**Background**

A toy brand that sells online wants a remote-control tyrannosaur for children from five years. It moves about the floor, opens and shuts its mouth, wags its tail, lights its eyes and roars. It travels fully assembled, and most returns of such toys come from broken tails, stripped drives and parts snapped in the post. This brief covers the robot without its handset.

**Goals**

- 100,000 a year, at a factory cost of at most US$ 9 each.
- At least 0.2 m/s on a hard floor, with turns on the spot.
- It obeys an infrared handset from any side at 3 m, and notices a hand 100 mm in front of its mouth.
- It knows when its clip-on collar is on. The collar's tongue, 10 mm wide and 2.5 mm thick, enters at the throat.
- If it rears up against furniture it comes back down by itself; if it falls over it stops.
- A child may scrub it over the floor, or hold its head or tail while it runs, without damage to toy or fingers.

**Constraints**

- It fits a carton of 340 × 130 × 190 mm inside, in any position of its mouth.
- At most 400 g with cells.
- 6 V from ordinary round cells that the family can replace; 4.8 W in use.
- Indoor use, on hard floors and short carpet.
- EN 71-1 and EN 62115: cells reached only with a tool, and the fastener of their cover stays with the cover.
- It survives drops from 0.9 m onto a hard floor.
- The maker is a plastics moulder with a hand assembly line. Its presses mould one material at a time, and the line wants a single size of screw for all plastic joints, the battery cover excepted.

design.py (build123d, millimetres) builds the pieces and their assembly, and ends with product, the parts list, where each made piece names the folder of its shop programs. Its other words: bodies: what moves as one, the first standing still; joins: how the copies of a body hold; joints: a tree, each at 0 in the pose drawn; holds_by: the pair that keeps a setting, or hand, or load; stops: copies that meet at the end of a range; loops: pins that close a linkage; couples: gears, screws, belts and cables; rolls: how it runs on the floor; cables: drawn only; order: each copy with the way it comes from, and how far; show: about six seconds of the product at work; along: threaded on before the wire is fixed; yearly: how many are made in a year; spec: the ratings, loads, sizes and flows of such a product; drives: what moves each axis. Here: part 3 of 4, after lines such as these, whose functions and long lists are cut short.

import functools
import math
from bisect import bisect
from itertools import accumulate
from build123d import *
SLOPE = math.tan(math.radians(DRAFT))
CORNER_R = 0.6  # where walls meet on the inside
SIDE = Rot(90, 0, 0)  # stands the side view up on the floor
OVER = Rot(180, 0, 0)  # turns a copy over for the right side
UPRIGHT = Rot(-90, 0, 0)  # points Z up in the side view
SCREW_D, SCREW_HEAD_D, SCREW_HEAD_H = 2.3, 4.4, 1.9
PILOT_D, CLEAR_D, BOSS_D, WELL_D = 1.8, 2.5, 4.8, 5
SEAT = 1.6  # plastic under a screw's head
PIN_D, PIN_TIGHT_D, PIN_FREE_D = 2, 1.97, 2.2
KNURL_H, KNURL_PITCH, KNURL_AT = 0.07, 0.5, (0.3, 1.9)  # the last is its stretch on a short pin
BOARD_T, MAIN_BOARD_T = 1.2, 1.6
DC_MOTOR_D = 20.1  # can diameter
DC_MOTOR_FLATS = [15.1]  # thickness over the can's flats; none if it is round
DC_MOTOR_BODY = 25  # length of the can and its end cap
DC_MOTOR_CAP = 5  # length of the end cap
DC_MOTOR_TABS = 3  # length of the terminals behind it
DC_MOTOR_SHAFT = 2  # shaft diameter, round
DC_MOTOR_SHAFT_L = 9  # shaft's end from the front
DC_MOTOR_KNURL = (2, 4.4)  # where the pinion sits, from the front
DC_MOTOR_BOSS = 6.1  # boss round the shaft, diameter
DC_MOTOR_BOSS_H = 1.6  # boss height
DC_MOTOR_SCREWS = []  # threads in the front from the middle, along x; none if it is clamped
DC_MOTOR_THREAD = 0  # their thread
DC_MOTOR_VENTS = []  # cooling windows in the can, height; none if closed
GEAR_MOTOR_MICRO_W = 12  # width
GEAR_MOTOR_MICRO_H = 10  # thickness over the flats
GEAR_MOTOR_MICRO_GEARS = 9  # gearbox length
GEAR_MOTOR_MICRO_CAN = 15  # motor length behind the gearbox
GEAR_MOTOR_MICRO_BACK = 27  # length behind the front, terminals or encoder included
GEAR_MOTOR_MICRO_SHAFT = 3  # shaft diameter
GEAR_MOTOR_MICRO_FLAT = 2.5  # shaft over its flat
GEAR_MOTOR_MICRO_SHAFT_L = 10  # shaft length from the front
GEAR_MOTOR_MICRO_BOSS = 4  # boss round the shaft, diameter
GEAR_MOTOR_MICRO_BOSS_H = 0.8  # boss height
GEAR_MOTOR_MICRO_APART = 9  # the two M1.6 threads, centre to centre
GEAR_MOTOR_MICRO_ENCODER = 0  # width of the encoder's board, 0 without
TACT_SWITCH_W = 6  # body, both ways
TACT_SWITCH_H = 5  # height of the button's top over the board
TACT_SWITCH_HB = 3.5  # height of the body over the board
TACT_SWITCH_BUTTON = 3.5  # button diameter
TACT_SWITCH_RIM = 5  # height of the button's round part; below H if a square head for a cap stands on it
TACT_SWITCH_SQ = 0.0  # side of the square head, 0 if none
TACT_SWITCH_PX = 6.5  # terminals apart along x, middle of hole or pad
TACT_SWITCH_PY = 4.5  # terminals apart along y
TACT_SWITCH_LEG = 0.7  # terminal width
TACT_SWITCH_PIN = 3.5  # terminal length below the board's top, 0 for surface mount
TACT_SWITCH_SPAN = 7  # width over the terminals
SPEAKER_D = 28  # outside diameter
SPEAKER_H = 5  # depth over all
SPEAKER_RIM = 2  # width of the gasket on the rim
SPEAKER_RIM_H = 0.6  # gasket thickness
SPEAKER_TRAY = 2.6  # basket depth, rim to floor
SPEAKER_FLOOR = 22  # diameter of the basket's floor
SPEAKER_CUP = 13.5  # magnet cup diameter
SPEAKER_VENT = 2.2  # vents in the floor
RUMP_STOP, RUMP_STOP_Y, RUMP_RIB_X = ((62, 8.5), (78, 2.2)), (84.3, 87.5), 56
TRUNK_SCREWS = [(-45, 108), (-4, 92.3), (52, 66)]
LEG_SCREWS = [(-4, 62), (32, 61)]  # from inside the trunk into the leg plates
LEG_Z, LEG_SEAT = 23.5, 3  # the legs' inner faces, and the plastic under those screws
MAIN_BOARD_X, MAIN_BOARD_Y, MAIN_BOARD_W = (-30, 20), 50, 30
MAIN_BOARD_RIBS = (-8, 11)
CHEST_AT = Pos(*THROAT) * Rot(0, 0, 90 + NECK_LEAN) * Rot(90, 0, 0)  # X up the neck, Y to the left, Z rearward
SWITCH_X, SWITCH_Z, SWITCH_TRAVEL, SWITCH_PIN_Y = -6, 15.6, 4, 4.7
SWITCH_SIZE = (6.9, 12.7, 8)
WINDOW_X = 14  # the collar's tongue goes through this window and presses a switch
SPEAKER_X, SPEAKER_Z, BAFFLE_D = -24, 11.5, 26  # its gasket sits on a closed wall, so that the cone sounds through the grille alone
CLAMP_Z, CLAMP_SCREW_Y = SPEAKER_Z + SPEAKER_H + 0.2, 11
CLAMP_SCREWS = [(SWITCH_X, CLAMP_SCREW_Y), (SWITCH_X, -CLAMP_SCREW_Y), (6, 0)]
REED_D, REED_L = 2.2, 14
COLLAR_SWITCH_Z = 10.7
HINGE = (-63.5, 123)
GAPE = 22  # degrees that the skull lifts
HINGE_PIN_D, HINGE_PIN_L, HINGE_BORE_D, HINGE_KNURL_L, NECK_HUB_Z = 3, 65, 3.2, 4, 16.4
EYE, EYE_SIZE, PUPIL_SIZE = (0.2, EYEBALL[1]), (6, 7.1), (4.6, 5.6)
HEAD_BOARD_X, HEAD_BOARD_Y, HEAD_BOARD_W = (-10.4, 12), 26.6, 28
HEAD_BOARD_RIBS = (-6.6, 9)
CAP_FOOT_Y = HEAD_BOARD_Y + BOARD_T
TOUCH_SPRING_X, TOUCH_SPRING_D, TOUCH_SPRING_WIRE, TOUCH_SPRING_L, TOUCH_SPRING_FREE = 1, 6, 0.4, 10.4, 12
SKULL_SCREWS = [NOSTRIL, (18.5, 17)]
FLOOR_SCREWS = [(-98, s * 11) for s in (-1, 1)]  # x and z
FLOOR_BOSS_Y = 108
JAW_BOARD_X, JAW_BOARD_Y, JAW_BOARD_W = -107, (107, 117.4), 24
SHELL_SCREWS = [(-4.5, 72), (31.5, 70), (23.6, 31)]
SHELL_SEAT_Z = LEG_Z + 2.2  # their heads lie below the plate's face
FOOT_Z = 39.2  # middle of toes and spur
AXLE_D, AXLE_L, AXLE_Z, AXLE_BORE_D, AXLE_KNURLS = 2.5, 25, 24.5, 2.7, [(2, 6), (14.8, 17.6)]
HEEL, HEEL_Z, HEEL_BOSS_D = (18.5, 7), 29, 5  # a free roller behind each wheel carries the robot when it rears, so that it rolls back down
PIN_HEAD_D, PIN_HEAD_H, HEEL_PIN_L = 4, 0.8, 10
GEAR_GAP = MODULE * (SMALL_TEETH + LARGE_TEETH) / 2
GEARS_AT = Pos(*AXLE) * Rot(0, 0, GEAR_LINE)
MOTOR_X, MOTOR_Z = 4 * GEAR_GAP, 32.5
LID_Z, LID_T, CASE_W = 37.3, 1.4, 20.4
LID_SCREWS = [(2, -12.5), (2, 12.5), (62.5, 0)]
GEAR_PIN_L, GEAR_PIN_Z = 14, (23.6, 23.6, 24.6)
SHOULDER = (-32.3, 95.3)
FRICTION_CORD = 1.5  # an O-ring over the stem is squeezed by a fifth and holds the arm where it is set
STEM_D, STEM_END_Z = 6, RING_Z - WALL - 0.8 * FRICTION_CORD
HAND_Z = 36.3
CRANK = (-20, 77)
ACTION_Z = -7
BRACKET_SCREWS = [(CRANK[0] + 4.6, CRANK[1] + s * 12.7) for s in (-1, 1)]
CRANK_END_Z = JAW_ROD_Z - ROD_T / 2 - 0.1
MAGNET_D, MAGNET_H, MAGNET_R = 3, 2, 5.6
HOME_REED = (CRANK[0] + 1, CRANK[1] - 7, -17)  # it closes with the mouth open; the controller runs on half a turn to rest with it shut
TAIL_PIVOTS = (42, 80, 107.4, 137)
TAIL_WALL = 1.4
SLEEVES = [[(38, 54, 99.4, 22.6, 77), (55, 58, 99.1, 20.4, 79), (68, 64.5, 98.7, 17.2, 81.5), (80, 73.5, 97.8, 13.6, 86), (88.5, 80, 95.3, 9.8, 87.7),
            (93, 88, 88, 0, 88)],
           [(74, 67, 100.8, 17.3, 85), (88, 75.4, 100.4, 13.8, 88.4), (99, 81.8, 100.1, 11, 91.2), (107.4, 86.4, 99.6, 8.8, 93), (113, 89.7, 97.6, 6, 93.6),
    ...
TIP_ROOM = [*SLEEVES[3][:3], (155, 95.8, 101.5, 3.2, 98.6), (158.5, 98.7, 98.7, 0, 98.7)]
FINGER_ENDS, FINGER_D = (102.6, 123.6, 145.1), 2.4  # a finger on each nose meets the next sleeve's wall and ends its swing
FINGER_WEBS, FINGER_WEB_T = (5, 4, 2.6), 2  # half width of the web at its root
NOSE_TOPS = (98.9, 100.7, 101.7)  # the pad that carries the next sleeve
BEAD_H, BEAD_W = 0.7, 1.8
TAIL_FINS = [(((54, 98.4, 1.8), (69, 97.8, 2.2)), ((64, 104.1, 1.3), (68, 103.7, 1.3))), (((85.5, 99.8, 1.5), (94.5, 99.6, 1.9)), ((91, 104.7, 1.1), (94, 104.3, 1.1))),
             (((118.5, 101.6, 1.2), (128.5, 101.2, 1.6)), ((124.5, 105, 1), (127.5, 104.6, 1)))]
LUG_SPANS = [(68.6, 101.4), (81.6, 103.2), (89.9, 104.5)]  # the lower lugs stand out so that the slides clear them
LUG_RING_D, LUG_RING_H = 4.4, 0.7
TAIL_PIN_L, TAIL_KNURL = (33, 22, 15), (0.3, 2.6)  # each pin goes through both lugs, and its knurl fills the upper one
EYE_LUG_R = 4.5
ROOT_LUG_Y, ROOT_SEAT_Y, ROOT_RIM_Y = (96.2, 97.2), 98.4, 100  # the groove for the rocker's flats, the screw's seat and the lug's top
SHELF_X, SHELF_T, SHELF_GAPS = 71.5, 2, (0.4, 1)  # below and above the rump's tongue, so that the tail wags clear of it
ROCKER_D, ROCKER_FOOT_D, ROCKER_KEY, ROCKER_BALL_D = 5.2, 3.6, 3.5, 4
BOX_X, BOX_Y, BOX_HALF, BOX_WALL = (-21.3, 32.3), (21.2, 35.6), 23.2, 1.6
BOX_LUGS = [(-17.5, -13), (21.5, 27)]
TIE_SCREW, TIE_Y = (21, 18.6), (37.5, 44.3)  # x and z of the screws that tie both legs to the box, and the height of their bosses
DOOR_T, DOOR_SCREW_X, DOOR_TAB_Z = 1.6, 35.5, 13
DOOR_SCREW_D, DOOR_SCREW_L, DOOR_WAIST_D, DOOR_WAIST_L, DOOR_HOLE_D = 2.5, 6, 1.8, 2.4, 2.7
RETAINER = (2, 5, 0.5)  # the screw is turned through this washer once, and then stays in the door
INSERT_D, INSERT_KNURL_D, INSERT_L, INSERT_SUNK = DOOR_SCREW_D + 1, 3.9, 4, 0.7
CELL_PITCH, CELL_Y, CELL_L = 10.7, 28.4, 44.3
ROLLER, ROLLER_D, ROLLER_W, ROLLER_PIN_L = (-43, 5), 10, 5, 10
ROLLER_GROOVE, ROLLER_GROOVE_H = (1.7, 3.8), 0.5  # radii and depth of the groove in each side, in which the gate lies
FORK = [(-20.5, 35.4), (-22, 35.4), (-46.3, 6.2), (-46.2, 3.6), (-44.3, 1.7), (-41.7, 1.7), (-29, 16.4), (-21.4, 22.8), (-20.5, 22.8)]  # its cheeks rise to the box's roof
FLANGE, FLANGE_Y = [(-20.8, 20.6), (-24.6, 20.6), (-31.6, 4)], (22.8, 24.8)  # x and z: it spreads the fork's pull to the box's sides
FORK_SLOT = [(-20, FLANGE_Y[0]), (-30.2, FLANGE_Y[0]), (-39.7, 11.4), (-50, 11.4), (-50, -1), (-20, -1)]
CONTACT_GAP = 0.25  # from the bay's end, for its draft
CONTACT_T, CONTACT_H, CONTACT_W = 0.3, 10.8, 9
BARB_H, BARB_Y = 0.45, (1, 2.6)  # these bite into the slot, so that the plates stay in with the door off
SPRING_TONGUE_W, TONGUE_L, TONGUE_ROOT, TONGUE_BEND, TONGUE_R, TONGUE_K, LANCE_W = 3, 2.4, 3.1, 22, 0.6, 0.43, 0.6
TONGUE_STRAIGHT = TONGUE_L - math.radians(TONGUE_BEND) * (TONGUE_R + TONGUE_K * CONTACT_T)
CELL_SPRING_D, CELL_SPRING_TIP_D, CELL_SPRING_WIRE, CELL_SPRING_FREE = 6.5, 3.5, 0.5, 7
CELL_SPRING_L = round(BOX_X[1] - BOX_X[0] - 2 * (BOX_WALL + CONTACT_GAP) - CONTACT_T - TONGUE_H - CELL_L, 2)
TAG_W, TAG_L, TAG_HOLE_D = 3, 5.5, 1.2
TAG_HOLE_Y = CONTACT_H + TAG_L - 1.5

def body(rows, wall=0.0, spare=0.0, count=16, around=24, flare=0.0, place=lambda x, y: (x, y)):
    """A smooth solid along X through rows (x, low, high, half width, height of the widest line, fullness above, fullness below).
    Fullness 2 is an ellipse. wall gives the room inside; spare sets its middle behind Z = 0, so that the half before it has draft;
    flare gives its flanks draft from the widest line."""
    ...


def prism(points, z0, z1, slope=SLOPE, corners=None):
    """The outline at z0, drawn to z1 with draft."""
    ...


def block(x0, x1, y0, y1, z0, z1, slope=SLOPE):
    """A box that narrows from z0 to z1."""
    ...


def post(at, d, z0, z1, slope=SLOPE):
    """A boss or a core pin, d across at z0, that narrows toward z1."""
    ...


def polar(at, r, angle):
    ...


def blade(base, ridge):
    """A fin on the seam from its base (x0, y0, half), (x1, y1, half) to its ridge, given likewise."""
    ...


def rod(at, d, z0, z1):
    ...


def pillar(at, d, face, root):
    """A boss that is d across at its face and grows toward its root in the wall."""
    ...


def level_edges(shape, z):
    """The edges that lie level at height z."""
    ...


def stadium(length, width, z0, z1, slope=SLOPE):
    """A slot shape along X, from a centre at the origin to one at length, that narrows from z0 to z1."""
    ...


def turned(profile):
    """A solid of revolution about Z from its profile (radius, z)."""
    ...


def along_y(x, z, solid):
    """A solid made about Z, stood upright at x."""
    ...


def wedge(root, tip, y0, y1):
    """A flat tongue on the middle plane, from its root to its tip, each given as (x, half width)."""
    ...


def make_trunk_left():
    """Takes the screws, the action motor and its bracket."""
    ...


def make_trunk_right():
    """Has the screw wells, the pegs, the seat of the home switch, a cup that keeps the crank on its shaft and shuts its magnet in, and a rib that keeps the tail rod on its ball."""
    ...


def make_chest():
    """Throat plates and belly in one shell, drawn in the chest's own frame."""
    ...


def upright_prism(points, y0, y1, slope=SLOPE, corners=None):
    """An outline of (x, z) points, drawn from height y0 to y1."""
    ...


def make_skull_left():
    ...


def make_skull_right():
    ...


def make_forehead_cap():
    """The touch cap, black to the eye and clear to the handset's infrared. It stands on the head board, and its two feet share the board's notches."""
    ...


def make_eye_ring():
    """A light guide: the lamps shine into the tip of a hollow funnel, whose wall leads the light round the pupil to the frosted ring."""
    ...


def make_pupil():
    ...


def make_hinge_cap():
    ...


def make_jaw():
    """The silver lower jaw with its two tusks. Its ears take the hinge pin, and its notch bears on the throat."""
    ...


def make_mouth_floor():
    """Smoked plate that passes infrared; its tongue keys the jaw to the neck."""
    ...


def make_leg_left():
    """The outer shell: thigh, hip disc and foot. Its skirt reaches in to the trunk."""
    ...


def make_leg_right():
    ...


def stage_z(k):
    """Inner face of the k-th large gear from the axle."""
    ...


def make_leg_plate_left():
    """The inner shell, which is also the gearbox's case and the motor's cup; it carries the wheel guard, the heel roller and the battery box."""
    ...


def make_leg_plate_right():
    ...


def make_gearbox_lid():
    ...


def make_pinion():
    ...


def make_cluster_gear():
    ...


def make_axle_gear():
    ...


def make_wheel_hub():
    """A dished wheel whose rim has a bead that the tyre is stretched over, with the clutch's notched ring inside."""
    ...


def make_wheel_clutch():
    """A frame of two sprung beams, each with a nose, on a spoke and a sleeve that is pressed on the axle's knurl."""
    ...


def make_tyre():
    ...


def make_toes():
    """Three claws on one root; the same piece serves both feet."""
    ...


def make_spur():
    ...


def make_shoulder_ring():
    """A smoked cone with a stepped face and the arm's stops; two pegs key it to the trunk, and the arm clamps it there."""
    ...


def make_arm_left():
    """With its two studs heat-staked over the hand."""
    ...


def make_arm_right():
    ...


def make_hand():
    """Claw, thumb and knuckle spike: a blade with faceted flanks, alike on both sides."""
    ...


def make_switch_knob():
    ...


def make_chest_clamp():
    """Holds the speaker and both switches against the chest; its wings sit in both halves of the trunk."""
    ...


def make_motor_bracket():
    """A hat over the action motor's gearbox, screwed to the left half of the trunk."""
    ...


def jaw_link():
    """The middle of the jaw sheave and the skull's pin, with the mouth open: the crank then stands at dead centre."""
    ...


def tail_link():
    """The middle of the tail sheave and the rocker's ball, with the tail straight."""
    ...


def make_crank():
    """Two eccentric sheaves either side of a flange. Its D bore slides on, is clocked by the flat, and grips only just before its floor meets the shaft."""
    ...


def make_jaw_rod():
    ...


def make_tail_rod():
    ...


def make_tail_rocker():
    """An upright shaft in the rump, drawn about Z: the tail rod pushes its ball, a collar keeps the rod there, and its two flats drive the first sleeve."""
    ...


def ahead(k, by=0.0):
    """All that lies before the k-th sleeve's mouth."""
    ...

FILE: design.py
@functools.cache
def sleeve_form(k, wall=0.0):
    return body(SLEEVES[k], wall, count=14, around=20)


def sleeve_room(k, wall=TAIL_WALL):
    """The tip is cored only as far as it is thick."""
    if k < 3:
        return sleeve_form(k, wall)
    return body(TIP_ROOM, wall, count=12, around=20)


def sleeve(k):
    """A length of the tail: a beaded mouth that laps over the nose before it, lugs for its pin, a fin, and a nose for the next."""
    x = TAIL_PIVOTS[k]
    with BuildPart() as part:
        add(sleeve_form(k, -BEAD_H) & Pos(0, 0 if k else BEAD_W * 0.6) * ahead(k, BEAD_W))
        add(sleeve_form(k))
        add(ahead(k), mode=Mode.SUBTRACT)
        if k:
            low, high = LUG_SPANS[k - 1]
            add([along_y(x, 0, solid) for solid in (spindle(2 * EYE_LUG_R - 1.2 * k, low, high), post((0, 0), LUG_RING_D, high, high + LUG_RING_H, 0.2))])
        if k < 3:
            add([blade(*TAIL_FINS[k]), along_y(TAIL_PIVOTS[k + 1], 0, pillar((0, 0), 4, NOSE_TOPS[k], NOSE_TOPS[k] - 3))])
            add(Pos(*SLEEVES[k][-1][:2]) * Rot(0, 90, 0) * post((0, 0), FINGER_D, FINGER_ENDS[k] - SLEEVES[k][-1][0], -1.2, -0.13))
            add(Pos(*SLEEVES[k][-1][:2]) * wedge((-1.5, FINGER_WEBS[k]), (FINGER_ENDS[k] - SLEEVES[k][-1][0] - 1, 0.6), -FINGER_WEB_T / 2, FINGER_WEB_T / 2))
        add(sleeve_room(k), mode=Mode.SUBTRACT)
        if k:
            add(along_y(x, 0, rod((0, 0), PIN_TIGHT_D, 50, 120)), mode=Mode.SUBTRACT)
        if k < 3:
            add(along_y(TAIL_PIVOTS[k + 1], 0, rod((0, 0), PIN_FREE_D, 50, 120)), mode=Mode.SUBTRACT)
    return part.part


def spindle(d, z0, z1):
    """A round bar with draft toward both ends."""
    return turned([(0, z0), (d / 2, z0), (d / 2 + SLOPE * (z1 - z0) / 2, (z0 + z1) / 2), (d / 2, z1), (0, z1)])


def root_shelves():
    """Two shelves across the first sleeve's nose, thinner toward their bevelled front edges and slotted for the next pin."""
    low, high, end = RUMP_STOP_Y[0] - SHELF_GAPS[0], RUMP_STOP_Y[1] + SHELF_GAPS[1], SLEEVES[0][-1][0]
    more = 0.6 * SLOPE * (end - SHELF_X)
    with BuildPart() as shelves:
        add([prism([(SHELF_X, y + s * 0.6), (SHELF_X + 0.8, y), (end, y - s * more), (end, y + s * (SHELF_T + more)), (SHELF_X, y + s * SHELF_T)], -20, 20, 0)
             for y, s in ((low, -1), (high, 1))])
        add(wedge((SHELF_X - 1, PIN_FREE_D / 2 + 0.4), (TAIL_PIVOTS[1] + PIN_FREE_D / 2 + 0.3, PIN_FREE_D / 2 + 0.2), 70, 100), mode=Mode.SUBTRACT)
    return shelves.part


def make_tail_root():
    """The first sleeve slides on from behind: a groove under its lug takes the rocker's flats, and its shelves pass either side of the rump's tongue."""
    (y0, y1), x, half = ROOT_LUG_Y, TAIL_PIVOTS[0], ROCKER_KEY / 2 + 0.05
    groove = [(x - 6, half + 0.9), (x - 3, half), (x + ROCKER_D / 2, half)]
    with BuildPart() as part:
        add(sleeve(0))
        add([solid & sleeve_form(0, TAIL_WALL / 2) for solid in (root_keel(), *root_shelves().solids())])
        fillet([edge for edge in part.edges() for box in [edge.bounding_box()] if box.min.X > SHELF_X - 1 and box.size.Y < 0.5 and box.size.Z > 15], CORNER_R)  # the shelves' roots
        add(along_y(x, 0, stadium(5, 2 * EYE_LUG_R, y0, ROOT_RIM_Y)))
        add(upright_prism([*groove, *[(at, -z) for at, z in groove[::-1]]], y0 - 1, y1, 0), mode=Mode.SUBTRACT)
        add([along_y(x, 0, pillar((0, 0), WELL_D, ROOT_SEAT_Y, 105)), along_y(x, 0, rod((0, 0), CLEAR_D, y0, 105)),
             along_y(TAIL_PIVOTS[1], 0, rod((0, 0), PIN_FREE_D, 92, 120))], mode=Mode.SUBTRACT)
    return part.part


def root_keel(by=0.0):
    """Carries the lug back under the first sleeve's roof."""
    ends = [(x, ROOT_LUG_Y[0] - more + by, EYE_LUG_R + more - by) for x, more in ((TAIL_PIVOTS[0] + 3.5, 0.02), (86, 0.6))]
    return Solid.make_loft([Wire.make_polygon([(x, y, -half), (x, y, half), (x, 101, half), (x, 101, -half)]) for x, y, half in ends], ruled=True)


def make_tail_middle():
    return sleeve(1)


def make_tail_end():
    return sleeve(2)


def make_tail_tip():
    return sleeve(3)


def cell_z(k):
    return (k - 1.5) * CELL_PITCH


def staple_windows():
    """The flange is open over the staples for the door's tabs."""
    return [block(BOX_X[0] - 2, BOX_X[0] + 1, z - 3, z + 3, BOX_Y[0], BOX_Y[1], 0) for z in (-DOOR_TAB_Z, DOOR_TAB_Z)]


def make_battery_box():
    """Drawn about Z upward: the bay opens to the floor, and the roller's fork rises to its roof and stands on a flange across its front."""
    (x0, x1), (y0, y1), w, t = BOX_X, BOX_Y, BOX_HALF, BOX_WALL
    door, inner, cheek, ties = y0 + DOOR_T, w - t, ROLLER_W / 2 + 0.2, [(TIE_SCREW[0], s * TIE_SCREW[1]) for s in (-1, 1)]
    wide = cheek + 2.1
    with BuildPart() as slot:
        add(block(-52, 0, -cheek - 0.1, cheek + 0.1, 0, 40) & SIDE * prism(FORK_SLOT, -10, 10, 0))
        fillet([edge for edge in slot.edges() if abs(edge.center().Y) > 1 and edge.center().Z > FORK_SLOT[2][1] - 0.1 and edge.center().X < FORK_SLOT[1][0]], CORNER_R)
    with BuildPart() as fork:
        add(SIDE * prism(FORK, -10, 10, 0))
        add(block(-50, 0, -wide, wide, FLANGE_Y[0] + 1, 0) + block(-50, 0, -wide, wide, FLANGE_Y[0] + 1, 40), mode=Mode.INTERSECT)
        add(prism([*FLANGE, *[(x, -z) for x, z in FLANGE[::-1]]], *FLANGE_Y))
        add([slot.part, block(-40, 0, -cheek, cheek, FLANGE_Y[1], 40, -SLOPE)], mode=Mode.SUBTRACT)
        add([SIDE * rod(ROLLER, PIN_TIGHT_D, -10, 10), *staple_windows()], mode=Mode.SUBTRACT)
    with BuildPart() as bay:
        add(block(x0 + t, x1 - t, -inner, inner, y0 - 2, y1 - t))
        add([block(x0 + 8, x1 - 8, k * CELL_PITCH - 0.6, k * CELL_PITCH + 0.6, y1 - 1, y1 - t - 3.3) for k in (-1, 0, 1)], mode=Mode.SUBTRACT)  # between the cells
        fillet([edge for edge in level_edges(bay.part, y1 - t) if x0 + 4 < edge.center().X < x1 - 4], CORNER_R)  # the contacts stand in the corners at both ends
    with BuildPart() as box:
        add(block(x0, x1, -w, w, y0, y1))
        add([block(a, b, -w - 1.9, w + 1.9, y0, y0 + 1.8, 0) for a, b in BOX_LUGS])
        add([post((DOOR_SCREW_X, 0), 2 * INSERT_KNURL_D, door, door + 7.2), block(x1 - 1, DOOR_SCREW_X, -2, 2, door, door + 6.8)])
        add([post(at, WELL_D + 2.6, y1 - 0.5, TIE_Y[0]) for at in ties])
        add(block(x1 - t - 0.05, x1 - 0.3, 0.3 - w, w - 0.3, y1 - 0.5, TIE_Y[1]))  # keeps fingers off the tags and their leads
        fillet([edge for edge in level_edges(box.part, y1) if x1 - t - 0.2 < edge.center().X < x1 - t + 0.2 and edge.length > w], CORNER_R)
        add([bay.part, block(x0 - 1, x1 + 1, -inner, inner, y0 - 1, door, 0)], mode=Mode.SUBTRACT)  # with the door's rebate
        for z in (-DOOR_TAB_Z, DOOR_TAB_Z):  # staples for the door's tabs
            add([block(x0 - 2, x0 - 0.1, z - 4.5, z + 4.5, y0 - 1.4, y0, 0),
                 *[block(x0 - 2, x0 + 0.7, z + s * 3, z + s * 4.5, y0 - 1.4, door + 1.5, 0) for s in (-1, 1)]])
        for x, way, stems in ((x0 + t, 1, (-2, 0, 2)), (x1 - t, -1, (-2, -1, 1, 2))):  # T ribs hold the contacts' edges
            for k in stems:
                y = k * CELL_PITCH
                add(block(x - way, x + way * 1.4, max(y - 0.55, -inner - 0.5), min(y + 0.55, inner + 0.5), door + 0.2, y1 - 1, -SLOPE))
                add(block(x + way * 0.85, x + way * 1.75, max(y - 1.6, -inner - 0.5), min(y + 1.6, inner + 0.5), door + 0.2, y1 - 1, -SLOPE))
        add([block(x1 - t - 1.1, x1 - t - 0.2, cell_z(k) - 1.8, cell_z(k) + 1.8, y1 - 3, 50, 0) for k in (0, 3)], mode=Mode.SUBTRACT)  # for the terminals' tags
        add([rod((DOOR_SCREW_X, 0), d, door, door + depth)
             for d, depth in ((RETAINER[1] + 0.3, INSERT_SUNK), (INSERT_D - 0.04, INSERT_SUNK + INSERT_L), (DOOR_SCREW_D + 0.4, INSERT_SUNK + INSERT_L + 1))], mode=Mode.SUBTRACT)
        add([hole for at in ties for hole in (post(at, WELL_D, y1 - t - 0.1, TIE_Y[0] - SEAT), rod(at, CLEAR_D, y1 - t, 40))], mode=Mode.SUBTRACT)
        add(fork.part)
        along = [edge for z in FLANGE_Y for edge in level_edges(box.part, z) if abs((edge % 0).X) > 0.99]
        upright = [edge for edge in box.edges() if abs((edge % 0).Z) > 0.99]
        fillet([edge for edge in along + upright if edge.length > 9 and edge.center().X < x0 + 0.4 and abs(edge.center().Y) < wide + 0.1], CORNER_R)  # the cheeks' roots
    return box.part


def make_battery_door():
    (x0, x1), y0, half = BOX_X, BOX_Y[0], BOX_HALF - BOX_WALL - 0.25
    with BuildPart() as door:
        add([block(x0 + 0.9, x1, -half, half, y0, y0 + DOOR_T, 0), Pos(x1 - 2) * stadium(DOOR_SCREW_X - x1 + 2, 7.5, y0, y0 + DOOR_T, 0)])
        add([block(x0 - 1.9, x0 + 1, s * (DOOR_TAB_Z - 2.8), s * (DOOR_TAB_Z + 2.8), y0 + 0.05, y0 + DOOR_T - 0.1, 0) for s in (-1, 1)])
        add(rod((DOOR_SCREW_X, 0), DOOR_HOLE_D, 0, 40), mode=Mode.SUBTRACT)
    return door.part


def make_roller():
    r, w, (inner, outer) = ROLLER_D / 2, ROLLER_W / 2, ROLLER_GROOVE
    side = [(r - 0.7, w), (outer, w), (outer - 0.2, w - ROLLER_GROOVE_H), (inner + 0.2, w - ROLLER_GROOVE_H), (inner, w), (PIN_FREE_D / 2, w)]
    with BuildPart() as roller:
        with BuildSketch(Plane.XZ):
            with BuildLine():
                Polyline(*side, *[(x, -z) for x, z in side[::-1]])
                ThreePointArc((r - 0.7, -w), (r, 0), (r - 0.7, w))
            make_face()
        revolve(axis=Axis.Z)
    return roller.part


def contact(cells):
    """A stamped plate with barbed edges and a lanced tongue for each cell, which meets its plus pole or centres its spring.
    Drawn flat on XY, Y upward; the tongues rise toward Z."""
    centres = [(k - (cells - 1) / 2) * CELL_PITCH for k in range(cells)]
    half = (CONTACT_W + (cells - 1) * CELL_PITCH) / 2
    with BuildPart() as plate:
        with BuildSketch():
            with Locations((0, CONTACT_H / 2)):
                RectangleRounded(2 * half, CONTACT_H, 0.4)
            Polygon((-half - BARB_H, BARB_Y[0]), (half + BARB_H, BARB_Y[0]), (half, BARB_Y[1]), (-half, BARB_Y[1]), align=None)
            if cells == 1:
                with Locations((0, CONTACT_H + TAG_L / 2 - 0.5)):
                    RectangleRounded(TAG_W, TAG_L + 1, 0.4)  # solder tag
                with Locations((0, TAG_HOLE_Y)):
                    Circle(TAG_HOLE_D / 2, mode=Mode.SUBTRACT)
            with Locations(*[(x, TONGUE_ROOT) for x in centres]):
                Rectangle(SPRING_TONGUE_W + 2 * LANCE_W, TONGUE_L + LANCE_W, align=(Align.CENTER, Align.MIN), mode=Mode.SUBTRACT)
        extrude(amount=CONTACT_T)
        for x in centres:
            with BuildSketch(Plane.YZ.offset(x)):
                with BuildLine():
                    top, under = [CenterArc((TONGUE_ROOT, CONTACT_T + TONGUE_R), r, -90, TONGUE_BEND) for r in (TONGUE_R, TONGUE_R + CONTACT_T)]
                    Polyline(top @ 1, top @ 1 + (top % 1) * TONGUE_STRAIGHT, under @ 1 + (under % 1) * TONGUE_STRAIGHT, under @ 1)
                    Line(top @ 0, under @ 0)
                make_face()
            extrude(amount=SPRING_TONGUE_W / 2, both=True)
    return plate.part


def make_bridge_contact():
    return contact(2)


def make_terminal_contact():
    return contact(1)


def make_touch_spring():
    return ring(TOUCH_SPRING_D - 2 * TOUCH_SPRING_WIRE, TOUCH_SPRING_D, TOUCH_SPRING_L)


def make_cell_spring():
    """At its fitted length; the coils are drawn as a plain cone."""
    foot, tip = CELL_SPRING_D / 2, CELL_SPRING_TIP_D / 2
    with BuildPart() as spring:
        add(turned([(foot - CELL_SPRING_WIRE, 0), (foot, 0), (tip, CELL_SPRING_L), (tip - CELL_SPRING_WIRE, CELL_SPRING_L)]))
    return spring.part


def board_outline(span, width, ribs):
    """Corners of a board whose edges are notched for the ribs that hold it."""
    edge = [(span[0], width / 2), *[(x + dx, width / 2 - dy) for x in ribs for dx, dy in ((-0.9, 0), (-0.9, 1), (0.9, 1), (0.9, 0))], (span[1], width / 2)]
    return [*edge, *[(x, -y) for x, y in edge[::-1]]]


def jaw_board_outline():
    """It stands upright, and its lower edge is notched for the jaw's two ribs."""
    half, rib, high = JAW_BOARD_W / 2, JAW_BOARD_W / 2 - 3, JAW_BOARD_Y[1] - JAW_BOARD_Y[0]
    edge = [(rib - 0.9, 0), (rib - 0.9, 1), (half, 1), (half, high)]
    return [*edge, *[(-x, y) for x, y in edge[::-1]]]


def bare_board(corners, thickness=BOARD_T):
    with BuildPart() as board:
        with BuildSketch():
            with BuildLine():
                Polyline(*corners, close=True)
            make_face()
        extrude(amount=thickness, dir=(0, 0, 1))
    return board.part


def make_main_board():
    return bare_board(board_outline(MAIN_BOARD_X, MAIN_BOARD_W, MAIN_BOARD_RIBS), MAIN_BOARD_T)


def make_head_board():
    return bare_board(board_outline(HEAD_BOARD_X, HEAD_BOARD_W, HEAD_BOARD_RIBS))


def make_jaw_board():
    return bare_board(jaw_board_outline())


def dc_motor_helper(width, top, length):
    with BuildSketch(Plane.XY.offset(top)) as outline:
        Circle(width / 2)
        for flats in DC_MOTOR_FLATS:
            Rectangle(width + 1, flats + width - DC_MOTOR_D, mode=Mode.INTERSECT)
    return extrude(outline.sketch, -length)


def make_dc_motor_motor():
    top = Align.CENTER, Align.CENTER, Align.MAX
    with BuildPart() as motor:
        add(dc_motor_helper(DC_MOTOR_D, 0, DC_MOTOR_BODY - DC_MOTOR_CAP))
        fillet(motor.faces().sort_by(Axis.Z)[-1].edges(), 0.9)  # the can is drawn from sheet
        add(dc_motor_helper(DC_MOTOR_D - 1, DC_MOTOR_CAP - DC_MOTOR_BODY, DC_MOTOR_CAP))  # plastic end cap
        Cylinder(DC_MOTOR_BOSS / 2, DC_MOTOR_BOSS_H, align=(Align.CENTER, Align.CENTER, Align.MIN))
        Cylinder(DC_MOTOR_SHAFT / 2 + 0.02, 2 * DC_MOTOR_BOSS_H + 2, mode=Mode.SUBTRACT)
        with Locations((0, 0, -DC_MOTOR_BODY)):
            Cylinder(DC_MOTOR_BOSS / 2, DC_MOTOR_TABS / 2, align=top)  # rear bearing
        with Locations((-DC_MOTOR_D * 0.33, 0, -DC_MOTOR_BODY), (DC_MOTOR_D * 0.33, 0, -DC_MOTOR_BODY)):
            Box(0.4, DC_MOTOR_D * 0.1, DC_MOTOR_TABS, align=top)  # terminals
        for x in DC_MOTOR_SCREWS:
            with Locations((x, 0, 0)):
                Cylinder(DC_MOTOR_THREAD / 2, 6, mode=Mode.SUBTRACT)
        for high in DC_MOTOR_VENTS:
            with Locations((0, DC_MOTOR_D / 2, -high), (0, -DC_MOTOR_D / 2, -high)):
                Box(DC_MOTOR_D * 0.35, 4, high, mode=Mode.SUBTRACT)
    return motor.part


def make_dc_motor_shaft():
    inside = DC_MOTOR_BOSS_H + 0.9
    with BuildPart() as shaft:
        add(Pos(0, 0, -inside) * knurled_pin(DC_MOTOR_SHAFT, DC_MOTOR_SHAFT_L + inside, [[inside + z for z in DC_MOTOR_KNURL]]))
    return shaft.part


def make_gear_motor_micro_motor():
    end = -GEAR_MOTOR_MICRO_GEARS - GEAR_MOTOR_MICRO_CAN
    top = Align.CENTER, Align.CENTER, Align.MAX
    with BuildPart() as motor:
        Box(GEAR_MOTOR_MICRO_W, GEAR_MOTOR_MICRO_H, 1.5, align=top)  # front plate
        with Locations((0, 0, -GEAR_MOTOR_MICRO_GEARS + 1)):
            Box(GEAR_MOTOR_MICRO_W, GEAR_MOTOR_MICRO_H, 1, align=top)
        with Locations((GEAR_MOTOR_MICRO_W / 2 - 1.1, 1.1 - GEAR_MOTOR_MICRO_H / 2, -0.5), (1.1 - GEAR_MOTOR_MICRO_W / 2, GEAR_MOTOR_MICRO_H / 2 - 1.1, -0.5)):
            Cylinder(1, GEAR_MOTOR_MICRO_GEARS - 1, align=top)  # posts between the plates
        with Locations((-1.8, -1.8, 0.8 - GEAR_MOTOR_MICRO_GEARS)):
            Cylinder(2.9, 3.2, align=(Align.CENTER, Align.CENTER, Align.MIN))  # a middle gear
        Cylinder(GEAR_MOTOR_MICRO_BOSS / 2, GEAR_MOTOR_MICRO_BOSS_H, align=(Align.CENTER, Align.CENTER, Align.MIN))
        Cylinder(GEAR_MOTOR_MICRO_SHAFT / 2 + 0.03, 4, mode=Mode.SUBTRACT)
        with Locations((-GEAR_MOTOR_MICRO_APART / 2, 0, 0), (GEAR_MOTOR_MICRO_APART / 2, 0, 0)):
            Cylinder(0.8, 4, mode=Mode.SUBTRACT)
        with BuildSketch(Plane.XY.offset(-GEAR_MOTOR_MICRO_GEARS)):
            Circle(GEAR_MOTOR_MICRO_W / 2)
            Rectangle(GEAR_MOTOR_MICRO_W + 1, GEAR_MOTOR_MICRO_H, mode=Mode.INTERSECT)
        extrude(amount=-GEAR_MOTOR_MICRO_CAN)
        with Locations((0, 0, end)):
            Cylinder(2.5, 1, align=top)  # rear bearing
        with Locations((-4, 0, end), (4, 0, end)):
            Box(0.4, 1.8, 3, align=top)  # terminals
        if GEAR_MOTOR_MICRO_ENCODER:
            with Locations((0, 0, end - 2)):
                Box(GEAR_MOTOR_MICRO_ENCODER, GEAR_MOTOR_MICRO_H, 1, align=top)
                Cylinder(0.5, 4, align=top)
            with Locations((0, 0, -GEAR_MOTOR_MICRO_BACK)):
                Cylinder(3.8, 3, align=(Align.CENTER, Align.CENTER, Align.MIN))  # magnet on the motor's rear shaft
    return motor.part


def make_gear_motor_micro_shaft():
    with BuildPart() as shaft:
        with Locations((0, 0, -4.5)):
            Cylinder(GEAR_MOTOR_MICRO_SHAFT / 2, GEAR_MOTOR_MICRO_SHAFT_L + 4.5, align=(Align.CENTER, Align.CENTER, Align.MIN))
        with Locations((0, GEAR_MOTOR_MICRO_FLAT - GEAR_MOTOR_MICRO_SHAFT / 2, GEAR_MOTOR_MICRO_BOSS_H + 0.2)):
            Box(GEAR_MOTOR_MICRO_SHAFT, GEAR_MOTOR_MICRO_SHAFT, GEAR_MOTOR_MICRO_SHAFT_L, align=(Align.CENTER, Align.MIN, Align.MIN), mode=Mode.SUBTRACT)
        with BuildSketch(Plane.XY.offset(-4.5)):
            Circle(3.3)
            with PolarLocations(3.5, 22):
                Rectangle(0.9, 0.5)  # teeth of the last gear
        extrude(amount=2.8)
    return shaft.part

def make_speaker_basket():
    a, b, g = SPEAKER_D / 2 - SPEAKER_RIM - 0.8, SPEAKER_FLOOR / 2, -SPEAKER_RIM_H
    with BuildPart() as basket:
        with BuildSketch(Plane.XZ):  # 0.5 mm sheet, pressed to a tray with a flat rim
            with BuildLine():
                Polyline((0, -SPEAKER_TRAY), (b, -SPEAKER_TRAY), (a, g), (SPEAKER_D / 2, g), (SPEAKER_D / 2, g - 0.5), (a + 0.5, g - 0.5), (b + 0.4, -SPEAKER_TRAY - 0.5),
                         (0, -SPEAKER_TRAY - 0.5), close=True)
            make_face()
        revolve(axis=Axis.Z)
        with PolarLocations((SPEAKER_CUP + SPEAKER_FLOOR) / 4, 6):
            Cylinder(SPEAKER_VENT / 2, 100, mode=Mode.SUBTRACT)
        with Locations((0, 0, -SPEAKER_H)):
            Cylinder(SPEAKER_CUP / 2, SPEAKER_H - SPEAKER_TRAY, align=(Align.CENTER, Align.CENTER, Align.MIN))  # the magnet in its cup
        fillet(basket.edges().group_by(Axis.Z)[0], 0.5)
    return basket.part


def make_speaker_cone():
    a, g, c = SPEAKER_D / 2 - SPEAKER_RIM, -SPEAKER_RIM_H, SPEAKER_CUP * 0.36
    roll, low = 0.07 * SPEAKER_D, -SPEAKER_TRAY + 0.6
    with BuildPart() as cone:
        with BuildSketch(Plane.XZ):  # rim, roll, cone and dome: one curve drawn twice, 0.25 mm apart
            with BuildLine():
                for up in (0, 0.25):
                    Line((a - 0.02, g + up), (a - 0.8, g + up))
                    ThreePointArc((a - 0.8, g + up), (a - 0.8 - roll / 2, g + up + 0.1 * roll), (a - 0.8 - roll, g + up))
                    Line((a - 0.8 - roll, g + up), (c, low + up))
                    ThreePointArc((c, low + up), (c / 2, low + up + 0.19 * c), (0, low + up + 0.25 * c))
                Line((a - 0.02, g), (a - 0.02, g + 0.25))
                Line((0, low + 0.25 * c), (0, low + 0.25 * c + 0.25))
            make_face()
        revolve(axis=Axis.Z)
    return cone.part


def make_speaker_gasket():
    with BuildPart() as gasket:
        Cylinder(SPEAKER_D / 2, SPEAKER_RIM_H, align=(Align.CENTER, Align.CENTER, Align.MAX))
        Cylinder(SPEAKER_D / 2 - SPEAKER_RIM, SPEAKER_RIM_H, align=(Align.CENTER, Align.CENTER, Align.MAX), mode=Mode.SUBTRACT)
    return gasket.part


def make_speaker_terminals():
    wide = (SPEAKER_FLOOR - SPEAKER_CUP) / 2 - 0.6
    with BuildPart() as terminals:
        with Locations((0, -(SPEAKER_FLOOR + SPEAKER_CUP) / 4, -SPEAKER_TRAY - 0.5)):
            Box(SPEAKER_CUP * 0.38, wide, 0.6, align=(Align.CENTER, Align.CENTER, Align.MAX))
        with Locations((-SPEAKER_CUP * 0.1, -(SPEAKER_FLOOR + SPEAKER_CUP) / 4, -SPEAKER_TRAY - 1.1),
                       (SPEAKER_CUP * 0.1, -(SPEAKER_FLOOR + SPEAKER_CUP) / 4, -SPEAKER_TRAY - 1.1)):
            Cylinder(min(wide, SPEAKER_CUP * 0.2) * 0.4, 0.2, align=(Align.CENTER, Align.CENTER, Align.MAX))  # solder
    return terminals.part


def make_tact_switch_body():
    side, pin = TACT_SWITCH_W / 2, TACT_SWITCH_PX / 2
    leg = [(side - 0.3, 1), (side - 0.3, 1.3), (side + 0.7, 1.3), (side + 0.7, 0.3), (TACT_SWITCH_SPAN / 2, 0.3), (TACT_SWITCH_SPAN / 2, 0), (side + 0.4, 0),
           (side + 0.4, 1)]
    if TACT_SWITCH_PIN:  # kinked, so that it holds in the board until it is soldered
        leg = [(side - 0.3, 1), (side - 0.3, 1.3), (pin + 0.15, 1.3), (pin + 0.15, 0), (TACT_SWITCH_SPAN / 2, -1), (pin + 0.15, -2), (pin + 0.1, -TACT_SWITCH_PIN),
               (pin - 0.1, -TACT_SWITCH_PIN), (pin - 0.15, -2), (TACT_SWITCH_SPAN / 2 - 0.3, -1), (pin - 0.15, 0), (pin - 0.15, 1)]
    with BuildPart() as body:
        with Locations((0, 0, (TACT_SWITCH_HB - 0.4) / 2)):
            Box(TACT_SWITCH_W, TACT_SWITCH_W, TACT_SWITCH_HB - 0.4)
        with Locations((0, 0, TACT_SWITCH_HB - 0.2)):
            Box(TACT_SWITCH_W - 0.3, TACT_SWITCH_W - 0.3, 0.4)  # the steel cover
        with Locations(*[(s * 0.38 * TACT_SWITCH_W, t * 0.38 * TACT_SWITCH_W, TACT_SWITCH_HB + 0.1) for s in (-1, 1) for t in (-1, 1)]):
            Cylinder(0.07 * TACT_SWITCH_W, 0.2)  # the pegs that rivet it on
        with Locations((0, 0, TACT_SWITCH_HB)):
            Cylinder(TACT_SWITCH_BUTTON / 2 + 0.1, 2.6, mode=Mode.SUBTRACT)
        for y in (-TACT_SWITCH_PY / 2, TACT_SWITCH_PY / 2):
            with BuildSketch(Plane.XZ.offset(y)):
                with BuildLine():
                    Polyline(*leg, close=True)
                make_face()
                mirror(about=Plane.YZ)
            extrude(amount=TACT_SWITCH_LEG / 2, both=True)
    return body.part


def make_tact_switch_button():
    with BuildPart() as button:
        with Locations((0, 0, TACT_SWITCH_HB - 0.8)):
            Cylinder(TACT_SWITCH_BUTTON / 2, TACT_SWITCH_RIM - TACT_SWITCH_HB + 0.8, align=(Align.CENTER, Align.CENTER, Align.MIN))
        chamfer(button.faces().sort_by(Axis.Z)[-1].edges(), 0.15)
        if TACT_SWITCH_SQ:
            with Locations((0, 0, (TACT_SWITCH_RIM + TACT_SWITCH_H) / 2)):
                Box(TACT_SWITCH_SQ, TACT_SWITCH_SQ, TACT_SWITCH_H - TACT_SWITCH_RIM)  # a cap presses onto it
    return button.part


def make_switch():
    w, l, h = SWITCH_SIZE
    with BuildPart() as switch:
        add(block(-w / 2, w / 2, -l / 2, l / 2, 0, -h, 0))
        add([block(-0.2, 0.2, y - 0.6, y + 0.6, 0, 3.2, 0) for y in (-SWITCH_PIN_Y, 0, SWITCH_PIN_Y)])
        add(block(-1.6, 1.6, -2.1 - SWITCH_TRAVEL / 2, 2.1 + SWITCH_TRAVEL / 2, 1 - h, -h, 0), mode=Mode.SUBTRACT)
    return switch.part


def make_switch_lever():
    with BuildPart() as lever:
        add(block(-1.5, 1.5, -2, 2, 0.95 - SWITCH_SIZE[2], -SWITCH_SIZE[2] - 3, 0))
    return lever.part


def make_cell():
    with BuildPart() as cell:
        add(turned([(0, 0), (4.75, 0), (5.15, 0.5), (5.15, 42.6), (4.75, 43.1), (1.85, 43.1), (1.85, CELL_L), (0, CELL_L)]))
    return cell.part


def dowel(d, length):
    with BuildPart() as pin:
        Cylinder(d / 2, length, align=(Align.CENTER, Align.CENTER, Align.MIN))
        chamfer(pin.edges().filter_by(GeomType.CIRCLE), d / 10)
    return pin.part


def knurled_pin(d, length, stretches):
    """A steel pin with straight knurls, which bite into the plastic."""
    with BuildPart() as pin:
        add(dowel(d, length))
        for start, end in stretches:
            with BuildSketch(Plane.XY.offset(start)):
                with PolarLocations(d / 2 + KNURL_H - KNURL_PITCH / 2, 6 * int(d)):
                    RegularPolygon(KNURL_PITCH / 2, 4)
            extrude(amount=end - start)
    return pin.part


def headed_pin(length):
    """A knurled pin with a flat head, which stands on z = length."""
    with BuildPart() as pin:
        add(knurled_pin(PIN_D, length + PIN_HEAD_H / 2, [(KNURL_AT[0], length - ROLLER_W - 1)]))
        add(rod((0, 0), PIN_HEAD_D, length, length + PIN_HEAD_H))
    return pin.part


def captive_screw():
    r, waist, length = DOOR_SCREW_D / 2, DOOR_WAIST_D / 2, DOOR_SCREW_L
    with BuildPart() as screw:
        add(turned([(0, -length), (r - 0.3, -length), (r, 0.3 - length), (r, -DOOR_WAIST_L), (waist, 0.3 - DOOR_WAIST_L), (waist, 0), (2.5, 0), (2.5, 0.9), (1.5, 2.1),
                    (0, 2.1)]))
        add([block(-a, a, -b, b, 2.2, 0.9, 0.15) for a, b in ((1.3, 0.3), (0.3, 1.3))], mode=Mode.SUBTRACT)  # cross recess
    return screw.part


def threaded_insert():
    with BuildPart() as insert:
        with BuildSketch():
            Circle(INSERT_D / 2)
            Circle(DOOR_SCREW_D / 2, mode=Mode.SUBTRACT)
        extrude(amount=-INSERT_L)
    return insert.part


def ring(inner, outer, thick):
    with BuildPart() as washer:
        with BuildSketch():
            Circle(outer / 2)
            Circle(inner / 2, mode=Mode.SUBTRACT)
        extrude(amount=thick)
    return washer.part


def o_ring(inner, cord):
    with BuildPart() as seal:
        Torus((inner + cord) / 2, cord / 2)
    return seal.part


def tapping_screw(length):
    r, head = SCREW_D / 2, SCREW_HEAD_D / 2
    with BuildPart() as screw:
        add(turned([(0, -length), (0.25, -length), (r, 1.84 - length), (r, 0), (head, 0), (head, 1.1), (1.45, SCREW_HEAD_H), (0, SCREW_HEAD_H)]))
        add([block(-a, a, -b, b, SCREW_HEAD_H + 0.1, 0.8, 0.15) for a, b in ((1.2, 0.3), (0.3, 1.2))], mode=Mode.SUBTRACT)  # cross recess
    return screw.part


# Places, in the side view
SKULL_AT = Pos(*HINGE) * Rot(0, 0, -GAPE)
SIDES = (Location(), OVER)
GEARBOXES = [GEARS_AT * side for side in SIDES]
HEEL_ROLLER_Z = HEEL_Z + 0.2 + ROLLER_W / 2
BAY = (BOX_X[0] + BOX_WALL, BOX_X[1] - BOX_WALL)
JAW_SHEAVE, LEVER_PIN, JAW_WAY = jaw_link()
TAIL_SHEAVE, ROCKER_BALL = tail_link()
TAIL_WAY = math.degrees(math.atan2(ROCKER_BALL[1] - TAIL_SHEAVE[1], ROCKER_BALL[0] - TAIL_SHEAVE[0]))
TAIL_PINS_AT = [Pos(x, high + LUG_RING_H - 0.15) * UPRIGHT * OVER for x, (_, high) in zip(TAIL_PIVOTS[1:], LUG_SPANS)]
SPEAKER_AT = CHEST_AT * Pos(SPEAKER_X, 0, SPEAKER_Z) * Rot(0, 180, 0)
COLLAR_SWITCH_AT = CHEST_AT * Pos(WINDOW_X, 0, COLLAR_SWITCH_Z) * Rot(0, 0, 90) * OVER
KNOB_AT = CHEST_AT * Pos(SWITCH_X, SWITCH_TRAVEL / 2)


def contact_at(x, way, z):
    return Pos(x + way * CONTACT_GAP, BOX_Y[0] + DOOR_T + 0.3, z) * Rot(0, way * 90, 0)


def minus_end(k):
    """The face of the plate behind the k-th cell, looking along it; the cells lie head to tail."""
    way = -(-1) ** k
    return Pos(BAY[way < 0] + way * (CONTACT_GAP + CONTACT_T), CELL_Y, cell_z(k)) * Rot(0, way * 90, 0)


if __name__ == "__main__":
    screw = tapping_screw(8)
    eye_ring, pupil, hinge_cap, shoulder_ring, hand = make_eye_ring(), make_pupil(), make_hinge_cap(), make_shoulder_ring(), make_hand()
    toes, spur, lid, pinion, cluster, axle_gear = make_toes(), make_spur(), make_gearbox_lid(), make_pinion(), make_cluster_gear(), make_axle_gear()
    hub, clutch, tyre, wheel_motor, motor_shaft = make_wheel_hub(), make_wheel_clutch(), make_tyre(), make_dc_motor_motor(), make_dc_motor_shaft()
    roller, heel_pin = make_roller(), headed_pin(HEEL_PIN_L)
    gear_pin, axle = knurled_pin(PIN_D, GEAR_PIN_L, [KNURL_AT]), knurled_pin(AXLE_D, AXLE_L, AXLE_KNURLS)
    cell, bridge, terminal = make_cell(), make_bridge_contact(), make_terminal_contact()
    washer, friction_ring, cell_spring = ring(3.2, 9, 0.8), o_ring(STEM_D, FRICTION_CORD), make_cell_spring()
    shoulders = [Pos(*SHOULDER) * turn for turn in (Location(), Rot(0, 180, 0))]
    assembly = Compound(children=[
        SIDE * make_trunk_left(),  # Trunk left-1
        SIDE * make_trunk_right(),  # Trunk right-1
        *[SIDE * Pos(*at, -SEAT) * OVER * screw for at in TRUNK_SCREWS],  # Trunk screw
        SIDE * CHEST_AT * make_chest(),  # Chest-1
        SIDE * CHEST_AT * make_chest_clamp(),  # Chest clamp-1
        *[SIDE * CHEST_AT * Pos(*at, CLAMP_Z + SEAT) * screw for at in CLAMP_SCREWS],  # Clamp screw
        SIDE * SPEAKER_AT * make_speaker_basket(),  # Speaker basket-1
        SIDE * SPEAKER_AT * make_speaker_cone(),  # Speaker cone-1
        SIDE * SPEAKER_AT * make_speaker_gasket(),  # Speaker gasket-1
        SIDE * SPEAKER_AT * make_speaker_terminals(),  # Speaker terminals-1
        SIDE * CHEST_AT * Pos(SWITCH_X, 0, SWITCH_Z) * make_switch(),  # Power switch-1
        SIDE * KNOB_AT * Pos(0, 0, SWITCH_Z) * make_switch_lever(),  # Switch lever-1
        SIDE * KNOB_AT * make_switch_knob(),  # Switch knob-1
        SIDE * COLLAR_SWITCH_AT * make_tact_switch_body(),  # Collar switch-1
        SIDE * COLLAR_SWITCH_AT * make_tact_switch_button(),  # Collar button-1
        SIDE * Pos(HOME_REED) * Rot(0, 90, 0) * Pos(0, 0, -REED_L / 2) * dowel(REED_D, REED_L),  # Reed switch-1
        SIDE * Pos(0, MAIN_BOARD_Y) * UPRIGHT * make_main_board(),  # Main board-1
        SIDE * Pos(*CRANK, ACTION_Z) * OVER * make_gear_motor_micro_motor(),  # Action motor-1
        SIDE * Pos(*CRANK, ACTION_Z) * OVER * make_gear_motor_micro_shaft(),  # Action shaft-1
        SIDE * Pos(*CRANK) * make_motor_bracket(),  # Motor bracket-1
        *[SIDE * Pos(*at, -SEAT) * OVER * screw for at in BRACKET_SCREWS],  # Bracket screw
        SIDE * Pos(*CRANK) * make_crank(),  # Crank-1
        SIDE * Pos(*polar(CRANK, -MAGNET_R, JAW_WAY), CRANK_END_Z) * dowel(MAGNET_D, MAGNET_H),  # Magnet-1
        SIDE * Pos(*JAW_SHEAVE) * Rot(0, 0, JAW_WAY) * make_jaw_rod(),  # Jaw rod-1
        SIDE * Pos(*TAIL_SHEAVE) * Rot(0, 0, TAIL_WAY) * make_tail_rod(),  # Tail rod-1
        SIDE * Pos(TAIL_PIVOTS[0]) * UPRIGHT * make_tail_rocker(),  # Tail rocker-1
        SIDE * make_tail_root(),  # Tail root-1
        SIDE * Pos(TAIL_PIVOTS[0], ROOT_SEAT_Y) * UPRIGHT * screw,  # Tail screw-1
        SIDE * make_tail_middle(),  # Tail middle-1
        SIDE * make_tail_end(),  # Tail end-1
        SIDE * make_tail_tip(),  # Tail tip-1
        SIDE * TAIL_PINS_AT[0] * knurled_pin(PIN_D, TAIL_PIN_L[0], [TAIL_KNURL]),  # Long tail pin-1
        SIDE * TAIL_PINS_AT[1] * knurled_pin(PIN_D, TAIL_PIN_L[1], [TAIL_KNURL]),  # Middle tail pin-1
        SIDE * TAIL_PINS_AT[2] * knurled_pin(PIN_D, TAIL_PIN_L[2], [TAIL_KNURL]),  # Short tail pin-1
        SIDE * SKULL_AT * make_skull_left(),  # Skull left-1
        SIDE * SKULL_AT * make_skull_right(),  # Skull right-1
        *[SIDE * SKULL_AT * Pos(*at, -SEAT) * OVER * screw for at in SKULL_SCREWS],  # Skull screw
        SIDE * Pos(*LEVER_PIN, -GEAR_PIN_L / 2) * dowel(PIN_D, GEAR_PIN_L),  # Lever pin-1
        SIDE * SKULL_AT * make_forehead_cap(),  # Forehead cap-1
        SIDE * SKULL_AT * Pos(0, CAP_FOOT_Y) * Rot(90, 0, 0) * make_head_board(),  # Head board-1
        SIDE * SKULL_AT * Pos(TOUCH_SPRING_X, CAP_FOOT_Y) * UPRIGHT * make_touch_spring(),  # Touch spring-1
        *[SIDE * SKULL_AT * Pos(*EYE) * side * eye_ring for side in SIDES],  # Eye ring
        *[SIDE * SKULL_AT * Pos(*EYE) * side * pupil for side in SIDES],  # Pupil
        SIDE * Pos(*HINGE, -HINGE_PIN_L / 2) * knurled_pin(HINGE_PIN_D, HINGE_PIN_L, [(z, z + HINGE_KNURL_L) for z in (0.4, HINGE_PIN_L - 0.4 - HINGE_KNURL_L)]),  # Hinge pin-1
        *[SIDE * Pos(*HINGE) * side * hinge_cap for side in SIDES],  # Hinge cap
        SIDE * make_jaw(),  # Jaw-1
        SIDE * make_mouth_floor(),  # Mouth floor-1
        *[SIDE * Pos(x, FLOOR_BOSS_Y - SEAT, z) * Rot(90, 0, 0) * screw for x, z in FLOOR_SCREWS],  # Jaw screw
        SIDE * Pos(JAW_BOARD_X, JAW_BOARD_Y[0]) * Rot(0, -90, 0) * make_jaw_board(),  # Jaw board-1
        SIDE * make_arm_left(),  # Arm left-1
        SIDE * make_arm_right(),  # Arm right-1
        *[SIDE * Pos(0, 0, s * HAND_Z) * hand for s in (1, -1)],  # Hand
        *[SIDE * at * shoulder_ring for at in shoulders],  # Shoulder ring
        *[SIDE * at * Pos(0, 0, STEM_END_Z + 0.4 * FRICTION_CORD) * friction_ring for at in shoulders],  # Friction ring
        *[SIDE * at * Pos(0, 0, STEM_END_Z - 0.8) * washer for at in shoulders],  # Arm washer
        *[SIDE * at * Pos(0, 0, STEM_END_Z - 0.8) * OVER * screw for at in shoulders],  # Arm screw
        SIDE * make_leg_left(),  # Leg left-1
        SIDE * make_leg_right(),  # Leg right-1
        SIDE * make_leg_plate_left(),  # Leg plate left-1
        SIDE * make_leg_plate_right(),  # Leg plate right-1
        *[SIDE * Pos(*at) * side * Pos(0, 0, SHELL_SEAT_Z) * OVER * screw for side in SIDES for at in SHELL_SCREWS],  # Shell screw
        *[SIDE * Pos(*at) * side * Pos(0, 0, LEG_Z - LEG_SEAT) * OVER * screw for side in SIDES for at in LEG_SCREWS],  # Hip screw
        *[SIDE * Pos(0, 0, s * FOOT_Z) * toes for s in (1, -1)],  # Toes
        *[SIDE * Pos(0, 0, s * FOOT_Z) * spur for s in (1, -1)],  # Spur
        *[SIDE * at * lid for at in GEARBOXES],  # Gearbox lid
        *[SIDE * at * Pos(*spot, LID_Z + LID_T) * screw for at in GEARBOXES for spot in LID_SCREWS],  # Lid screw
        *[SIDE * at * Pos(MOTOR_X, 0, MOTOR_Z) * Rot(0, 0, 90) * wheel_motor for at in GEARBOXES],  # Wheel motor
        *[SIDE * at * Pos(MOTOR_X, 0, MOTOR_Z) * motor_shaft for at in GEARBOXES],  # Wheel motor shaft
        *[SIDE * at * Pos(MOTOR_X, 0, stage_z(3) - 0.1) * pinion for at in GEARBOXES],  # Pinion
        *[SIDE * at * Pos(k * GEAR_GAP, 0, stage_z(k)) * cluster for at in GEARBOXES for k in (1, 3)],  # Nylon gear
        *[SIDE * at * Pos(2 * GEAR_GAP, 0, stage_z(2)) * cluster for at in GEARBOXES],  # Acetal gear
        *[SIDE * at * Pos(k * GEAR_GAP, 0, z) * gear_pin for at in GEARBOXES for k, z in enumerate(GEAR_PIN_Z, 1)],  # Gear pin
        *[SIDE * at * Pos(0, 0, stage_z(0)) * axle_gear for at in GEARBOXES],  # Axle gear
        *[SIDE * at * Pos(0, 0, AXLE_Z) * axle for at in GEARBOXES],  # Axle
        *[SIDE * at * clutch for at in GEARBOXES],  # Wheel clutch
        *[SIDE * at * hub for at in GEARBOXES],  # Wheel hub
        *[SIDE * at * tyre for at in GEARBOXES],  # Tyre
        Location() * make_battery_box(),  # Battery box-1
        Location() * make_battery_door(),  # Battery door-1
        *[Pos(TIE_SCREW[0], s * TIE_SCREW[1], TIE_Y[0] - SEAT) * OVER * screw for s in (-1, 1)],  # Box screw
        Pos(DOOR_SCREW_X, 0, BOX_Y[0] + DOOR_T + INSERT_SUNK) * OVER * threaded_insert(),  # Door insert-1
        Pos(DOOR_SCREW_X, 0, BOX_Y[0] + DOOR_T) * ring(*RETAINER),  # Screw retainer-1
        Pos(DOOR_SCREW_X, 0, BOX_Y[0]) * OVER * captive_screw(),  # Door screw-1
        *[SIDE * contact_at(*at) * bridge for at in ((BAY[0], 1, -CELL_PITCH), (BAY[0], 1, CELL_PITCH), (BAY[1], -1, 0))],  # Bridge contact
        *[SIDE * contact_at(BAY[1], -1, cell_z(k)) * terminal for k in (0, 3)],  # Terminal contact
        *[SIDE * minus_end(k) * cell_spring for k in range(4)],  # Cell spring
        *[SIDE * minus_end(k) * Pos(0, 0, CELL_SPRING_L) * cell for k in range(4)],  # Cell
        *[SIDE * at * roller for at in (Pos(*ROLLER), *[Pos(*HEEL, s * HEEL_ROLLER_Z) for s in (1, -1)])],  # Roller
        *[SIDE * Pos(*HEEL) * side * Pos(0, 0, HEEL_ROLLER_Z + ROLLER_W / 2 + 0.2 - HEEL_PIN_L) * heel_pin for side in SIDES],  # Heel pin
        SIDE * Pos(*ROLLER, ROLLER_PIN_L / 2) * OVER * knurled_pin(PIN_D, ROLLER_PIN_L, [KNURL_AT]),  # Roller pin-1
    ])


ORANGE, SILVER, BLACK, NATURAL = "#ff5a1e plastic", "silver paint", "black plastic", "white plastic"
MADE = {  # piece: material, finish
    **dict.fromkeys(["Trunk left", "Trunk right", "Skull left", "Skull right", "Arm left", "Arm right", "Leg left", "Leg right", "Leg plate left", "Leg plate right",
                     "Gearbox lid",
                     "Wheel hub", "Tail root", "Tail middle", "Tail end", "Chest clamp", "Motor bracket"], ("ABS", ORANGE)),
    **dict.fromkeys(["Chest", "Jaw", "Hinge cap", "Switch knob"], ("ABS", SILVER)),
    **dict.fromkeys(["Pupil", "Toes", "Spur", "Battery box", "Battery door"], ("ABS", BLACK)),
    **dict.fromkeys(["Pinion", "Acetal gear", "Axle gear", "Crank", "Tail rocker"], ("acetal (POM)", NATURAL)),
    **dict.fromkeys(["Nylon gear", "Jaw rod", "Tail rod"], ("PA6", NATURAL)),
    **dict.fromkeys(["Main board", "Head board", "Jaw board"], ("FR4", "green plastic")),
    **dict.fromkeys(["Bridge contact", "Terminal contact"], ("phosphor bronze", "nickel")),
    "Mouth floor": ("PC", "#77777a plastic"), "Shoulder ring": ("PC", "#2a171b plastic"), "Forehead cap": ("PC", BLACK),
    "Eye ring": ("PC", "#22f2f2 plastic"),  # undyed, so that it passes red too; this is its colour when the blue-green lamp is lit
    "Hand": ("TPE", BLACK), "Tail tip": ("PP", ORANGE), "Tyre": ("rubber NR", "black rubber"), "Roller": ("acetal (POM)", BLACK),
    "Wheel clutch": ("acetal (POM)", ORANGE),
    "Touch spring": ("spring steel", "tin"),
}
SPECIAL = {"Arm left": {"set": True}, "Arm right": {"set": True}, "Jaw": {"inside": ORANGE}, "Chest": {"inside": ORANGE}}
WHEEL_MOTOR, ACTION_MOTOR = "small brushed DC motor 130, 6 V, 12500 rpm, knurled shaft", "micro metal gear motor N20, 6 V, 100 rpm"
POWER_SWITCH, SPEAKER = "slide switch SPDT, 3 A, 12.7 x 6.9, 4 mm travel, lever 3", "small loudspeaker 28 x 5, 8 ohm, 0.5 W"
COLLAR_SWITCH = "tactile switch 6 x 6 x 5, through-hole, 1.6 N"
BOUGHT = {
    **dict.fromkeys([f"{where} screw" for where in ("Trunk", "Clamp", "Bracket", "Tail", "Skull", "Jaw", "Arm", "Shell", "Hip", "Box", "Lid")], {"bought": "TAPPING 2.3x8"}),
    "Door screw": {"bought": f"captive pan-head screw M{DOOR_SCREW_D} x {DOOR_SCREW_L}, waisted, cross recess", "finish": "nickel", "material": "steel", "grams": 0.45,
                   "threads": [{"male": True, "d": DOOR_SCREW_D, "pitch": 0.45, "from": [0, 0, -DOOR_WAIST_L], "to": [0, 0, -DOOR_SCREW_L]}]},
    "Screw retainer": {"bought": f"nylon retaining washer for M{DOOR_SCREW_D}, {RETAINER[1]} x {RETAINER[2]}", "finish": NATURAL, "material": "PA6", "grams": 0.01,
                       "flexible": True},
    "Door insert": {"bought": f"INSERT M{DOOR_SCREW_D}x{INSERT_L}"}, "Lever pin": {"bought": f"ISO2338 {PIN_D}x{GEAR_PIN_L}"},
    **{name: {"bought": f"knurled steel pin {d} x {length}, nickel plated", "finish": "nickel", "material": "steel", "grams": round(0.00617 * d * d * length, 2)}
       for name, d, length in [("Gear pin", PIN_D, GEAR_PIN_L), ("Roller pin", PIN_D, ROLLER_PIN_L), ("Axle", AXLE_D, AXLE_L), ("Hinge pin", HINGE_PIN_D, HINGE_PIN_L),
                               *[(f"{size} tail pin", PIN_D, length) for size, length in zip(("Long", "Middle", "Short"), TAIL_PIN_L)]]},
    "Heel pin": {"bought": f"knurled steel pin {PIN_D} x {HEEL_PIN_L} with a flat head, nickel plated", "finish": "nickel", "material": "steel", "grams": 0.33},
    "Friction ring": {"bought": f"ORING {STEM_D}x{FRICTION_CORD}"},
    "Arm washer": {"bought": "large or penny washer ISO7093 M3, 9 x 0.8, zinc steel", "finish": "zinc steel", "material": "steel", "grams": 0.35},
    "Cell spring": {"bought": f"conical battery spring for AAA, {CELL_SPRING_D} to {CELL_SPRING_TIP_D}, wire {CELL_SPRING_WIRE}, free length {CELL_SPRING_FREE}, nickel plated",
                    "finish": "nickel", "material": "spring steel", "grams": 0.1},
    "Magnet": {"bought": "MAGNET 3x2"}, "Cell": {"bought": "CELL AAA", "grams": 11.5},
